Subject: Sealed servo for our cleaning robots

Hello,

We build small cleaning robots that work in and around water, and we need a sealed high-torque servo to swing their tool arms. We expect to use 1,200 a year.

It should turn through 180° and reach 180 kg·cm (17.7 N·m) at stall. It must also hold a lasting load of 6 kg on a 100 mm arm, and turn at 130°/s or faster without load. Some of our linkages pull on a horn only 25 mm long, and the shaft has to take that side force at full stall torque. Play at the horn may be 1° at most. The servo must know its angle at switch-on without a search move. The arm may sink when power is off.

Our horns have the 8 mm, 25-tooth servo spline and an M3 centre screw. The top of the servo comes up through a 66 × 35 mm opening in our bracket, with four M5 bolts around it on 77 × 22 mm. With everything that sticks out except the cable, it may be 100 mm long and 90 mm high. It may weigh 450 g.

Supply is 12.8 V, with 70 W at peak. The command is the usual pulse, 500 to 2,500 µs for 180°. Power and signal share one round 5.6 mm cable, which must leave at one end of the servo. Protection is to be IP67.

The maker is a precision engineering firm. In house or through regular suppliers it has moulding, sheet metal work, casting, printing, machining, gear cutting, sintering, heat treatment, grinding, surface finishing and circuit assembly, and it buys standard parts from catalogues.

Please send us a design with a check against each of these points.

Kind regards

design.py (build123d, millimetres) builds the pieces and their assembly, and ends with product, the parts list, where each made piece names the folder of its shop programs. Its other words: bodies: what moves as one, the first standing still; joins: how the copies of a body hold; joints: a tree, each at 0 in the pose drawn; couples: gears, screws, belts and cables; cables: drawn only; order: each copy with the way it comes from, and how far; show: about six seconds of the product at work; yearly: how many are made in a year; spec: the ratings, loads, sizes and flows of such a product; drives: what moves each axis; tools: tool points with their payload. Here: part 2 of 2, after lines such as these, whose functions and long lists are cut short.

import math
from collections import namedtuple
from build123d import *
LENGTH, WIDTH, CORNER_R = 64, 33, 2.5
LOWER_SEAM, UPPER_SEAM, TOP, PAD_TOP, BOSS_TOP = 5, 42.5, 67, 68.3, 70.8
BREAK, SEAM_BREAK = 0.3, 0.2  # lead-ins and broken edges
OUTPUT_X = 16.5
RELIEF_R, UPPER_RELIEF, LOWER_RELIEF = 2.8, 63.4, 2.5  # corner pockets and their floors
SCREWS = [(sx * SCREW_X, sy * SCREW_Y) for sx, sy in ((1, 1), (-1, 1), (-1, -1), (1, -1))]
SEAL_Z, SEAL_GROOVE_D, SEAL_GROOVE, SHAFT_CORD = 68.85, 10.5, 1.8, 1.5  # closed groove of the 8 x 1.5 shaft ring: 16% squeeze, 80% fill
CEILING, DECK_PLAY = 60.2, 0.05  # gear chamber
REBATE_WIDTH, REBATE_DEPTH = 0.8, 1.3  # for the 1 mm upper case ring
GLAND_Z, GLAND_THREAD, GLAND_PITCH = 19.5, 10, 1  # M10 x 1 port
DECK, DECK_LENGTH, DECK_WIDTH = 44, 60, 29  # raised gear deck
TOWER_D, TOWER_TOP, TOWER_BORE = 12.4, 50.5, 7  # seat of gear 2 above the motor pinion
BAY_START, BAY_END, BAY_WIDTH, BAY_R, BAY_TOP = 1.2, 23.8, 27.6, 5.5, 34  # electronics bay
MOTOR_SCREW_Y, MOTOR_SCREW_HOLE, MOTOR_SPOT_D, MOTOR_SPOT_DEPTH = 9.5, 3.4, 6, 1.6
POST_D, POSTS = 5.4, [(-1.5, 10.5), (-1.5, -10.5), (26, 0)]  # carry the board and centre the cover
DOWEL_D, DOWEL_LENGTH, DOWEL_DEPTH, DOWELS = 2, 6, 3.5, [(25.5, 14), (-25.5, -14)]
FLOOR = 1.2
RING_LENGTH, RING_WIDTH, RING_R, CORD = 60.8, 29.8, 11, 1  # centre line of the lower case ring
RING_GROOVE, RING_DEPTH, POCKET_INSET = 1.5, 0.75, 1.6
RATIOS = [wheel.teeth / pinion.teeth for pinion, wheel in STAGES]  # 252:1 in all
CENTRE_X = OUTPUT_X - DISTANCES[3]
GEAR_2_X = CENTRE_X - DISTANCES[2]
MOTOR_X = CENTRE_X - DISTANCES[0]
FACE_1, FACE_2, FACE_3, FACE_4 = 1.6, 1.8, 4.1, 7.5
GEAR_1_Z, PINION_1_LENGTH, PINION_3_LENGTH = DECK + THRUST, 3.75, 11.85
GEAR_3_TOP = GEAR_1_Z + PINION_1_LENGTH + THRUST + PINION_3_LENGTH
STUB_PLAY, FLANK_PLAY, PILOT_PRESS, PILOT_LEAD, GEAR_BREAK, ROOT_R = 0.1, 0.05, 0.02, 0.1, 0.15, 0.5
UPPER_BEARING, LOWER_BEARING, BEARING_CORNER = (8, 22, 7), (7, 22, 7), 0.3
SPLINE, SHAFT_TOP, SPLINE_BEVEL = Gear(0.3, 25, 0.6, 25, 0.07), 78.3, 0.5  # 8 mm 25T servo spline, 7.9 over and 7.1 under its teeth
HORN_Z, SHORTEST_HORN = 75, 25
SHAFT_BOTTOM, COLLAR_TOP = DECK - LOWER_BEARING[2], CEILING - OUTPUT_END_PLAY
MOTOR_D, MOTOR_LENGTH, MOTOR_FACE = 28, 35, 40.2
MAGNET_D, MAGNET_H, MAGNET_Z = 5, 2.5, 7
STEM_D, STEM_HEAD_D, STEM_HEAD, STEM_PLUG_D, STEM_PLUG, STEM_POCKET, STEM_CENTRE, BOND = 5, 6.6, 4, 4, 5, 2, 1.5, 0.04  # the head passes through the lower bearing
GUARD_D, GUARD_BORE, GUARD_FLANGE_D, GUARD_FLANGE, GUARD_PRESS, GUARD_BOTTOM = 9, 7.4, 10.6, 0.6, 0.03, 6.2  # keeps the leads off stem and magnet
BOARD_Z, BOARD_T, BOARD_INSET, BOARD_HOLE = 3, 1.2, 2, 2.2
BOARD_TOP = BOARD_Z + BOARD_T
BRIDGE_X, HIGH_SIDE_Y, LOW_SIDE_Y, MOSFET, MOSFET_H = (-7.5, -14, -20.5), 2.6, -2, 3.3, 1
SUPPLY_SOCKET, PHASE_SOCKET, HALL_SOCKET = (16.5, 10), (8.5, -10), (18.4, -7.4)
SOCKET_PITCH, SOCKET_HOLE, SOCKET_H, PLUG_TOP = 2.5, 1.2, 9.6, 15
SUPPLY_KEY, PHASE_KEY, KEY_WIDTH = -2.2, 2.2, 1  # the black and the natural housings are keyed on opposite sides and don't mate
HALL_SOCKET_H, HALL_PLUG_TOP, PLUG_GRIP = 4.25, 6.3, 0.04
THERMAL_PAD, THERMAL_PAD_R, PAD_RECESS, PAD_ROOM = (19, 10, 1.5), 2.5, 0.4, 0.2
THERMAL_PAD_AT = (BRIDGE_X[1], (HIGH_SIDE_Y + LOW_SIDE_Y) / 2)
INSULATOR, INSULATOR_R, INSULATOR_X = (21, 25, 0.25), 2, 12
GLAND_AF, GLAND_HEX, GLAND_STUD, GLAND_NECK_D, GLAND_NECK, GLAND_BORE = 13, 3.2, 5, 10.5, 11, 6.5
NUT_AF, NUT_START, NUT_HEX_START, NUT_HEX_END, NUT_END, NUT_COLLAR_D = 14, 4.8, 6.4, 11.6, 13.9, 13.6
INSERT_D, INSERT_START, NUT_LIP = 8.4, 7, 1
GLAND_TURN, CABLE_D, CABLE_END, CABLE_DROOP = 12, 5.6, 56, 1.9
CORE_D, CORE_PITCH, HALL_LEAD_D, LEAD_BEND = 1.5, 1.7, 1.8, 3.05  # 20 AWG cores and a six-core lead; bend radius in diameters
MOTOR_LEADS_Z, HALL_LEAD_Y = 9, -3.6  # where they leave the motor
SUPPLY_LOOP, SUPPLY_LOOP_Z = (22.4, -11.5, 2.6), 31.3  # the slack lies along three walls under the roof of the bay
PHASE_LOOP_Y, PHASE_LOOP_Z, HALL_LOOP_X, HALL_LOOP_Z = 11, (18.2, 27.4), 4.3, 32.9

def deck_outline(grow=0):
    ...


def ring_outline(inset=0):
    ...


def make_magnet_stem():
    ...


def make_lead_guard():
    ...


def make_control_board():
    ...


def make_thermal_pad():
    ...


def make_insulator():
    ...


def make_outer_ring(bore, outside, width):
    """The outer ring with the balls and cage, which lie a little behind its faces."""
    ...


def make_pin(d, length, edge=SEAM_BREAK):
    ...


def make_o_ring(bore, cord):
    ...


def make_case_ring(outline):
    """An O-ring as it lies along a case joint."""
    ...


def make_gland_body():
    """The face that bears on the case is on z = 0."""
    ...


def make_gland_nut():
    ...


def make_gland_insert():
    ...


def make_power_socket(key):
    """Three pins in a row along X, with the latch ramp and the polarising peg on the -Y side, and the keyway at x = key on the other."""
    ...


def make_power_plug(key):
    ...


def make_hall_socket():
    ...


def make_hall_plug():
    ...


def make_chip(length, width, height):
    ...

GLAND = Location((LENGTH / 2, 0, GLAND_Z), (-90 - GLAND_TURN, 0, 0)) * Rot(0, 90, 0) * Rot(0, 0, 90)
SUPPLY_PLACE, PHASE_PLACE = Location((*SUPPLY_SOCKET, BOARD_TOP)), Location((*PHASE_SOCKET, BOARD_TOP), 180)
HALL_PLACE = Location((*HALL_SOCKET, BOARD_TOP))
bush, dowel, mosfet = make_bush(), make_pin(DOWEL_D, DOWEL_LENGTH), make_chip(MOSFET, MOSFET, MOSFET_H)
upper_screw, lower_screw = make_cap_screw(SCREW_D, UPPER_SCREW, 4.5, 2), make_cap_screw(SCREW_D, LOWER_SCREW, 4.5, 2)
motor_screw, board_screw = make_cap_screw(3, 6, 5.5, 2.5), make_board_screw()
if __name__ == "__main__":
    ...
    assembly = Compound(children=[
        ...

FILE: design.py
        Location((OUTPUT_X, 0, SHAFT_BOTTOM)) * make_outer_ring(*LOWER_BEARING),  # Lower bearing outer ring-1
        Location((OUTPUT_X, 0, MAGNET_Z + MAGNET_H - STEM_POCKET)) * make_magnet_stem(),  # Magnet stem-1
        Location((OUTPUT_X, 0, MAGNET_Z)) * make_pin(MAGNET_D, MAGNET_H, GEAR_BREAK),  # Sensor magnet-1
        Location((OUTPUT_X, 0, GUARD_BOTTOM)) * make_lead_guard(),  # Lead guard-1
        Location((0, 0, BOARD_Z)) * make_control_board(),  # Control board-1
        Location((OUTPUT_X, 0, BOARD_TOP)) * make_chip(3.9, 4.9, 1.6),  # Angle sensor-1
        *[Location((x, y, BOARD_Z - MOSFET_H)) * mosfet for x in BRIDGE_X for y in (HIGH_SIDE_Y, LOW_SIDE_Y)],  # MOSFET
        SUPPLY_PLACE * make_power_socket(SUPPLY_KEY),  # Power socket-1
        SUPPLY_PLACE * make_power_plug(SUPPLY_KEY),  # Power plug-1
        PHASE_PLACE * make_power_socket(PHASE_KEY),  # Phase socket-1
        PHASE_PLACE * make_power_plug(PHASE_KEY),  # Phase plug-1
        HALL_PLACE * make_hall_socket(),  # Hall socket-1
        HALL_PLACE * make_hall_plug(),  # Hall plug-1
        Location((*THERMAL_PAD_AT, FLOOR - PAD_RECESS)) * make_thermal_pad(),  # Thermal pad-1
        Location((INSULATOR_X, 0, FLOOR)) * make_insulator(),  # Insulator-1
        Location((0, 0, UPPER_SEAM + CORD / 2 + SEAM_BREAK)) * make_case_ring(deck_outline(REBATE_WIDTH / 2)),  # Upper case ring-1
        Location((0, 0, LOWER_SEAM - RING_DEPTH / 2)) * make_case_ring(ring_outline()),  # Lower case ring-1
        Location((OUTPUT_X, 0, SEAL_Z)) * make_o_ring(UPPER_BEARING[0], SHAFT_CORD),  # Shaft ring-1
        GLAND * make_gland_body(),  # Gland body-1
        GLAND * make_gland_nut(),  # Gland nut-1
        GLAND * make_gland_insert(),  # Gland insert-1
        GLAND * Pos(0, 0, RING_DEPTH / 2) * make_o_ring(GLAND_THREAD, CORD),  # Gland ring-1
        *[Location((x, y, UPPER_SEAM - DOWEL_DEPTH + 0.5)) * dowel for x, y in DOWELS],  # Dowel
        *[Location((x, y, UPPER_RELIEF)) * upper_screw for x, y in SCREWS],  # Upper screw
        *[Location((x, y, LOWER_RELIEF), (180, 0, 0)) * lower_screw for x, y in SCREWS],  # Lower screw
        *[Location((MOTOR_X, y, DECK - MOTOR_SPOT_DEPTH)) * motor_screw for y in (MOTOR_SCREW_Y, -MOTOR_SCREW_Y)],  # Motor screw
        *[Location((x, y, BOARD_Z), (180, 0, 0)) * board_screw for x, y in POSTS],  # Board screw
    ])


# ---- Wiring

def lead(d, finish, *points):
    return {"d": d, "finish": finish, "through": [["case", *point] for point in points]}


def service_loop(d, finish, *corners):
    """A lead along straight runs between corners, each rounded to its bend radius."""
    corners = [Vector(corner) for corner in corners]
    ways = [(b - a).normalized() for a, b in zip(corners, corners[1:])]
    points = [(corners[0], ways[0])]
    for corner, before, after in zip(corners[1:], ways, ways[1:]):
        run = LEAD_BEND * d * math.tan(math.radians(before.get_angle(after)) / 2)
        points += [(corner - before * run, before), (corner + after * run, after)]
    points.append((corners[-1], ways[-1]))
    points = points[:1] + [b for a, b in zip(points, points[1:]) if (b[0] - a[0]).length > 0.3]
    return lead(d, finish, *[[[round(v, 2) for v in vector] for vector in point] for point in points])


def motor_side(y):
    return MOTOR_X + math.sqrt(MOTOR_D ** 2 / 4 - y ** 2), y, MOTOR_LEADS_Z


def supply_core(k, colour):
    """From the gland up to the roof of the bay, along three walls, and down into the plug."""
    (near, side, far), y, z = SUPPLY_LOOP, k * CORE_PITCH, SUPPLY_LOOP_Z + k * CORE_PITCH
    plug_x, plug_y = SUPPLY_SOCKET[0] + k * SOCKET_PITCH, SUPPLY_SOCKET[1]
    return service_loop(CORE_D, f"{colour} rubber", (JACKET_END, y, GLAND_Z), (near, y, GLAND_Z), (near, y, z), (near, side, z), (far, side, z),
                        (far, plug_y, z), (plug_x, plug_y, z), (plug_x, plug_y, PLUG_Z))


def phase_lead(k, colour):
    """From the motor through the window, folded once across the bay, and down into the plug."""
    x, y, (low, high) = PHASE_SOCKET[0] + k * SOCKET_PITCH, k * CORE_PITCH, PHASE_LOOP_Z
    return service_loop(CORE_D, f"{colour} rubber", motor_side(y), (x, y, MOTOR_LEADS_Z), (x, y, low), (x, PHASE_LOOP_Y, low), (x, PHASE_LOOP_Y, high),
                        (x, PHASE_SOCKET[1], high), (x, PHASE_SOCKET[1], PLUG_Z))


def hall_lead():
    return service_loop(HALL_LEAD_D, "grey rubber", motor_side(HALL_LEAD_Y), (HALL_LOOP_X, HALL_LEAD_Y, MOTOR_LEADS_Z), (HALL_LOOP_X, HALL_LEAD_Y, HALL_LOOP_Z),
                        (*HALL_SOCKET, HALL_LOOP_Z), (*HALL_SOCKET, BOARD_TOP + HALL_PLUG_TOP))


def tap(d, pitch, start, end):
    return {"male": False, "d": d, "pitch": pitch, "from": list(start), "to": list(end)}


PLUG_Z = BOARD_TOP + PLUG_TOP
JACKET_END = LENGTH / 2 - GLAND_STUD + 1
ALUMINIUM, GEAR_STEEL = "aluminium 6061-T6", "case-hardening steel 16MnCr5"
MOTOR = "brushless motor 2835 12 V 70 W peak input, 500 rpm/V, 1.8 ohm, with three Hall sensors and thermistor"
UPPER_BEARING_NAME, LOWER_BEARING_NAME = "ball bearing 608 full complement 8 x 22 x 7", "ball bearing 627-2Z 7 x 22 x 7"
STALL_TORQUE = 17.7
GLAND_NAME = "cable gland M10x1 IP68, nickel-plated brass, for cable 4 to 6.5"

product = {
    "name": "Sealed 180 kg cm brushless servo",
    "yearly": 1200,
    "pieces": {
        "Top case": {"folder": "top_case", "material": ALUMINIUM, "finish": "anodised aluminium"},
        "Middle case": {"folder": "middle_case", "material": ALUMINIUM, "finish": "anodised aluminium",
                        "threads": [tap(GLAND_THREAD, GLAND_PITCH, (LENGTH / 2, 0, GLAND_Z), (BAY_END, 0, GLAND_Z))]},
        "Bottom cover": {"folder": "bottom_cover", "material": ALUMINIUM, "finish": "anodised aluminium"},
        "Output gear": {"folder": "output_gear", "material": GEAR_STEEL, "finish": "nickel"},
        "Third pinion": {"folder": "third_pinion", "material": GEAR_STEEL, "finish": "steel"},
        "Third wheel": {"folder": "third_wheel", "material": GEAR_STEEL, "finish": "steel"},
        "Second pinion": {"folder": "second_pinion", "material": GEAR_STEEL, "finish": "steel"},
        "Second wheel": {"folder": "second_wheel", "material": GEAR_STEEL, "finish": "steel"},
        "First pinion": {"folder": "first_pinion", "material": GEAR_STEEL, "finish": "steel"},
        "First wheel": {"folder": "first_wheel", "material": GEAR_STEEL, "finish": "steel"},
        "Motor pinion": {"folder": "motor_pinion", "material": GEAR_STEEL, "finish": "steel"},
        "Bush": {"folder": "bush", "material": "phosphor bronze", "finish": "bronze"},
        "Magnet stem": {"folder": "magnet_stem", "material": ALUMINIUM, "finish": "aluminium"},
        "Lead guard": {"folder": "lead_guard", "material": ALUMINIUM, "finish": "aluminium"},
        "Control board": {"folder": "control_board", "material": "FR4", "finish": "green plastic"},
        "Thermal pad": {"folder": "thermal_pad", "material": "silicone", "finish": "light blue rubber"},
        "Insulator": {"folder": "insulator", "material": "PET", "finish": "#c9852b plastic"},
        "Motor stator": {"bought": MOTOR, "material": "steel", "finish": "zinc steel", "grams": 68,
                         "threads": [tap(3, 0.5, (0, y, 0), (0, y, -4.5)) for y in (MOTOR_SCREW_Y, -MOTOR_SCREW_Y)]},
        "Motor rotor": {"bought": MOTOR, "material": "steel", "finish": "steel", "grams": 27},
        "Centre pin": {"bought": "hardened ground parallel pin 5 h6 x 25", "material": "bearing steel 100Cr6", "finish": "steel", "grams": 3.8},
        "Output shim": {"bought": "shim washer DIN 988 16 x 22 x 0.15", "material": "spring steel", "finish": "steel", "grams": 0.2},
        "Upper bearing inner ring": {"bought": UPPER_BEARING_NAME, "material": "bearing steel 100Cr6", "finish": "steel", "grams": 3.2},
        "Upper bearing outer ring": {"bought": UPPER_BEARING_NAME, "material": "bearing steel 100Cr6", "finish": "steel", "grams": 8.8},
        "Lower bearing inner ring": {"bought": LOWER_BEARING_NAME, "material": "bearing steel 100Cr6", "finish": "steel", "grams": 3.8},
        "Lower bearing outer ring": {"bought": LOWER_BEARING_NAME, "material": "bearing steel 100Cr6", "finish": "steel", "grams": 8.8},
        "Sensor magnet": {"bought": "MAGNET 5x2.5"},  # grade N35SH for the heat, magnetised across its diameter
        "Angle sensor": {"bought": "magnetic angle encoder chip MT6701CT, 14 bit, SOIC-8", "material": "plastic", "finish": "black plastic", "grams": 0.1},
        "MOSFET": {"bought": "MOSFET chip CSD17577Q3A 30 V 35 A", "material": "plastic", "finish": "black plastic", "grams": 0.03},
        "Power socket": {"bought": "Nano-Fit 3-pin header socket 8 A, black key", "material": "PA6", "finish": "black plastic", "grams": 0.6},
        "Power plug": {"bought": "Nano-Fit 3-pin plug 8 A, black key, latched", "material": "PA6", "finish": "black plastic", "grams": 0.6},
        "Phase socket": {"bought": "Nano-Fit 3-pin header socket 8 A, natural key", "material": "PA6", "finish": "white plastic", "grams": 0.6},
        "Phase plug": {"bought": "Nano-Fit 3-pin plug 8 A, natural key, latched", "material": "PA6", "finish": "white plastic", "grams": 0.6},
        "Hall socket": {"bought": "JST SH 6-pin header socket, keyed", "material": "PA6", "finish": "ivory plastic", "grams": 0.15},
        "Hall plug": {"bought": "JST SH 6-pin plug, keyed", "material": "PA6", "finish": "white plastic", "grams": 0.1},
        "Upper case ring": {"bought": "O-ring 48 x 1 NBR", "material": "rubber NBR", "finish": "black rubber", "grams": 0.15},
        "Lower case ring": {"bought": "O-ring 50 x 1 NBR", "material": "rubber NBR", "finish": "black rubber", "grams": 0.15},
        "Shaft ring": {"bought": "ORING 8x1.5", "material": "rubber NBR", "finish": "black rubber"},
        "Gland body": {"bought": GLAND_NAME, "material": "brass", "finish": "nickel", "grams": 5,
                       "threads": [{"male": True, "d": GLAND_THREAD, "pitch": GLAND_PITCH, "from": [0, 0, 0], "to": [0, 0, -GLAND_STUD]},
                                   {"male": True, "d": GLAND_NECK_D, "pitch": GLAND_PITCH, "from": [0, 0, NUT_START], "to": [0, 0, GLAND_NECK]}]},
        "Gland nut": {"bought": GLAND_NAME, "material": "brass", "finish": "nickel", "grams": 5,
                      "threads": [tap(GLAND_NECK_D, GLAND_PITCH, (0, 0, NUT_START), (0, 0, NUT_END - NUT_LIP))]},
        "Gland insert": {"bought": GLAND_NAME, "material": "rubber NBR", "finish": "black rubber", "grams": 0.3},
        "Gland ring": {"bought": "ORING 10x1", "material": "rubber NBR", "finish": "black rubber"},
        "Dowel": {"bought": "ISO2338 2x6", "material": "stainless steel 304", "finish": "stainless steel"},  # outside the case ring, where it gets wet
        "Upper screw": {"bought": "ISO4762 M2.5x25", "material": "stainless steel 304", "finish": "stainless steel"},
        "Lower screw": {"bought": "ISO4762 M2.5x8", "material": "stainless steel 304", "finish": "stainless steel"},
        "Motor screw": {"bought": "ISO4762 M3x6"},
        "Board screw": {"bought": "ISO7045 M2x5"},
    },
    "bodies": {
        "case": ["Middle case-1"],
        "output": ["Output gear-1", "Upper bearing inner ring-1", "Lower bearing inner ring-1", "Magnet stem-1", "Sensor magnet-1"],
        "gear 3": ["Third pinion-1", "Third wheel-1"],
        "gear 2": ["Second pinion-1", "Second wheel-1"],
        "gear 1": ["First pinion-1", "First wheel-1"],
        "rotor": ["Motor rotor-1", "Motor pinion-1"],
    },
    "joins": [
        # Each wheel is pressed onto its pilot, and retaining compound also fills the play of its toothed hole
        ["First wheel-1", "First pinion-1", "press"], ["Second wheel-1", "Second pinion-1", "press"], ["Third wheel-1", "Third pinion-1", "press"],
        ["Centre pin-1", "Middle case-1", "press"], ["Motor pinion-1", "Motor rotor-1", "glue"],
        ["Bush-1", "Middle case-1", "press"], ["Bush-2", "Top case-1", "press"], ["Lead guard-1", "Middle case-1", "press"],
        ["Lower bearing outer ring-1", "Middle case-1", "press"], ["Upper bearing outer ring-1", "Top case-1", "press"],
        ["Dowel-1", "Middle case-1", "press"], ["Dowel-2", "Middle case-1", "press"],  # H7/m6 is a transition fit; they are shut in blind holes
        ["Magnet stem-1", "Output gear-1", "glue"], ["Sensor magnet-1", "Magnet stem-1", "glue"], ["Insulator-1", "Bottom cover-1", "glue"],
        *[[part, "Control board-1", "solder"] for part in ("Angle sensor-1", "Power socket-1", "Phase socket-1", "Hall socket-1", *(f"MOSFET-{k}" for k in range(1, 7)))],
        # The plugs hold by their contacts, the power plugs also by a latch, and come out by hand
        ["Power plug-1", "Power socket-1", "press"], ["Phase plug-1", "Phase socket-1", "press"], ["Hall plug-1", "Hall socket-1", "press"],
    ],
    "joints": [
        {"name": "output", "type": "hinge", "on": "case", "moves": "output", "at": [OUTPUT_X, 0, CEILING], "axis": [0, 0, 1], "range": [-90, 90]},  # set in firmware, with no stop
        {"name": "gear 3", "type": "hinge", "on": "case", "moves": "gear 3", "at": [CENTRE_X, 0, GEAR_3_TOP - FACE_3], "axis": [0, 0, 1]},
        {"name": "gear 2", "type": "hinge", "on": "case", "moves": "gear 2", "at": [GEAR_2_X, 0, TOWER_TOP], "axis": [0, 0, 1]},
        {"name": "gear 1", "type": "hinge", "on": "case", "moves": "gear 1", "at": [CENTRE_X, 0, GEAR_1_Z + FACE_1], "axis": [0, 0, 1]},
        {"name": "rotor", "type": "hinge", "on": "case", "moves": "rotor", "at": [MOTOR_X, 0, MOTOR_FACE], "axis": [0, 0, 1]},
    ],
    "couples": [
        {"follows": "gear 3", "drive": "output", "ratio": -RATIOS[3], "between": ["Third pinion-1", "Output gear-1"]},
        {"follows": "gear 2", "drive": "gear 3", "ratio": -RATIOS[2], "between": ["Second pinion-1", "Third wheel-1"]},
        {"follows": "gear 1", "drive": "gear 2", "ratio": -RATIOS[1], "between": ["First pinion-1", "Second wheel-1"]},
        {"follows": "rotor", "drive": "gear 1", "ratio": -RATIOS[0], "between": ["Motor pinion-1", "First wheel-1"]},
    ],
    # 0.0191 N m/A x 252 gives the 17.7 N m with 4.7 A at 78% efficiency, or with 6.3 A at 58%; the final test sets each servo's limit
    # in that span, so that the teeth see no more. 6,140 rpm / 252 is 60 degrees in 0.41 s.
    # The final test also rejects any servo that needs more than 70 W for the 17.7 N m with its motor warm.
    "drives": [{"joint": "output", "by": ["Motor stator-1", "Motor rotor-1"], "rated": 5.9, "peak": STALL_TORQUE, "speed": 146, "brake": False}],
    "tools": [{"on": "Output gear-1", "at": [OUTPUT_X, 0, SHAFT_TOP], "payload_kg": 6}],
    # SUPPLY: 8.4 to 13 V from the cable's red and black cores to socket J1, both 8 A. The motor takes 6.3 A at most, and 7.1 A if stalled with no limit.
    # VBAT: the same behind a P-MOSFET that blocks a reversed supply; 150 uF and a clamp at 24 V, for parts of 30 V and more.
    #   Above 14.5 V the controller brakes by shorting the windings, so that a falling load heats the motor and not the clamp.
    # VGATE: 3 mA for the gate drivers, through 100 ohms and held under 16 V by a Zener diode.
    # +3V3: 60 mA from the AP63203 step-down converter (0.04 W lost), for the STM32F031, the angle sensor, current sensing and the Hall sensors.
    # Motor: three half bridges (LM2105 drivers, 35 A MOSFETs, 5 milliohm shunt), through socket J2 and the three phase leads.
    #   At 7.7 A a comparator shuts the bridges through the timer's break input, whatever the firmware does.
    #   The controller caps the supply at 70 W, and drops to a third of the stall current at the thermistor's limit, which is still to be found by test.
    # Hall sensors and thermistor: inputs of the controller, through socket J3 and the six-core lead.
    # Angle sensor: MT6701 on the board under the magnet, read by SSI. Command: 500 to 2500 us pulses on the white core.
    # There is no brake, fan, fuse or stop button: the machine that carries the servo fuses its supply at 7.5 A and cuts it.
    "cables": [
        lead(CABLE_D, "black rubber", [[JACKET_END, 0, GLAND_Z], [1, 0, 0]], [[LENGTH / 2 + NUT_END, 0, GLAND_Z], [1, 0, 0]], [[CABLE_END, 0, GLAND_Z - CABLE_DROOP], [1, 0, -0.25]]),
        *[supply_core(k, colour) for k, colour in enumerate(("red", "black", "white"), -1)],
        *[phase_lead(k, colour) for k, colour in enumerate(("blue", "yellow", "orange"), -1)],
        hall_lead(),
    ],
    # Every screw goes in with medium thread lock, and gears, pin, bushes and rings are greased.
    # The cable goes through the gland from outside while the bay is empty, with only its crimped contacts, which then click into their plug.
    # The leads are 60 to 90 long: they are plugged in while the board lies beside the case, and fold into the bay outside the guard.
    "order": [
        {"put": ["Middle case-1"]},
        {"group": "gland", "steps": [{"put": ["Gland body-1"]}, {"put": ["Gland ring-1"], "from": [-1, 0, 0], "travel": 8}]},
        {"put": ["@gland"], "from": [1, 0, 0], "travel": 22},
        {"put": ["Gland insert-1"], "from": [1, 0, 0], "travel": 12},
        {"put": ["Gland nut-1"], "from": [1, 0, 0], "travel": 14},
        {"put": ["Lead guard-1"], "from": [0, 0, 1], "travel": 46},
        {"put": ["Dowel-1", "Dowel-2", "Bush-1"], "from": [0, 0, 1], "travel": 15},
        {"put": ["Lower bearing outer ring-1", "Lower bearing inner ring-1"], "from": [0, 0, 1], "travel": 15},
        # One arm slides gear 1 into the undercut and holds it; the other presses the pin through it. Gear 2, the output gear and gear 3 then drop in from above.
        {"group": "gear 1", "steps": [{"put": ["First pinion-1"]}, {"put": ["First wheel-1"], "from": [0, 0, -1], "travel": 8}]},
        {"put": ["@gear 1"], "path": [[6, 0, 0], [0, 0, 15]]},
        {"put": ["Centre pin-1"], "from": [0, 0, 1], "travel": 15},
        {"group": "motor", "steps": [{"put": ["Motor stator-1", "Motor rotor-1"]}, {"put": ["Motor pinion-1"], "from": [0, 0, 1], "travel": 10}]},
        {"put": ["@motor"], "from": [0, 0, -1], "travel": 48},
        {"put": ["Motor screw-1", "Motor screw-2"], "from": [0, 0, 1], "travel": 32},
        {"group": "gear 2", "steps": [{"put": ["Second pinion-1"]}, {"put": ["Second wheel-1"], "from": [0, 0, -1], "travel": 12}]},
        {"put": ["@gear 2"], "from": [0, 0, 1], "travel": 22},
        {"group": "output", "steps": [{"put": ["Output gear-1"]}, {"put": ["Magnet stem-1"], "from": [0, 0, -1], "travel": 8}, {"put": ["Sensor magnet-1"], "from": [0, 0, -1], "travel": 6}]},
        {"put": ["@output"], "from": [0, 0, 1], "travel": 62},
        {"group": "gear 3", "steps": [{"put": ["Third pinion-1"]}, {"put": ["Third wheel-1"], "from": [0, 0, 1], "travel": 8}]},
        {"put": ["@gear 3"], "from": [0, 0, 1], "travel": 40},
        {"put": ["Upper case ring-1"], "from": [0, 0, 1], "travel": 40},
        # A thin fitting sleeve covers the spline while the shaft ring passes over it.
        {"group": "top", "steps": [{"put": ["Top case-1"]}, {"put": ["Shaft ring-1", "Bush-2"], "from": [0, 0, -1], "travel": 30},
                                   {"put": ["Output shim-1"], "from": [0, 0, -1], "travel": 28},
                                   {"put": ["Upper bearing inner ring-1", "Upper bearing outer ring-1"], "from": [0, 0, -1], "travel": 28}]},
        {"put": ["@top"], "from": [0, 0, 1], "travel": 40},
        {"put": [f"Upper screw-{k}" for k in range(1, 5)], "from": [0, 0, 1], "travel": 42},
        {"group": "board", "steps": [{"put": ["Control board-1"]},
                                     {"put": [f"MOSFET-{k}" for k in range(1, 7)], "from": [0, 0, -1], "travel": 5},
                                     {"put": ["Angle sensor-1", "Power socket-1", "Phase socket-1", "Hall socket-1"], "from": [0, 0, 1], "travel": 8},
                                     {"put": ["Power plug-1", "Phase plug-1", "Hall plug-1"], "from": [0, 0, 1], "travel": 12}]},
        {"put": ["@board"], "from": [0, 0, -1], "travel": 22},
        {"put": ["Board screw-1", "Board screw-2", "Board screw-3"], "from": [0, 0, -1], "travel": 10},
        {"group": "cover", "steps": [{"put": ["Bottom cover-1"]}, {"put": ["Insulator-1", "Thermal pad-1", "Lower case ring-1"], "from": [0, 0, 1], "travel": 8}]},
        {"put": ["@cover"], "from": [0, 0, -1], "travel": 10},
        {"put": [f"Lower screw-{k}" for k in range(1, 5)], "from": [0, 0, -1], "travel": 14},
    ],
    "show": [{"move": {"output": 90}, "seconds": 1.2}, {"move": {"output": -90}, "seconds": 2}, {"move": {"output": 45}, "seconds": 1.6}, {"move": {"output": 0}, "seconds": 1.2}],
    "spec": {"grams": 380, "size": [None, WIDTH, SHAFT_TOP], "volts": 12.8, "watts": 70, "ip": 67,
             "loads": [{"joint": "output", "newton_metres": STALL_TORQUE},
                       {"on": "Output gear-1", "newtons": round(1000 * STALL_TORQUE / SHORTEST_HORN), "way": [0, 1, 0], "at": [OUTPUT_X, 0, HORN_Z]}],
             "mates": [["Output gear-1", "M3"]]},
}
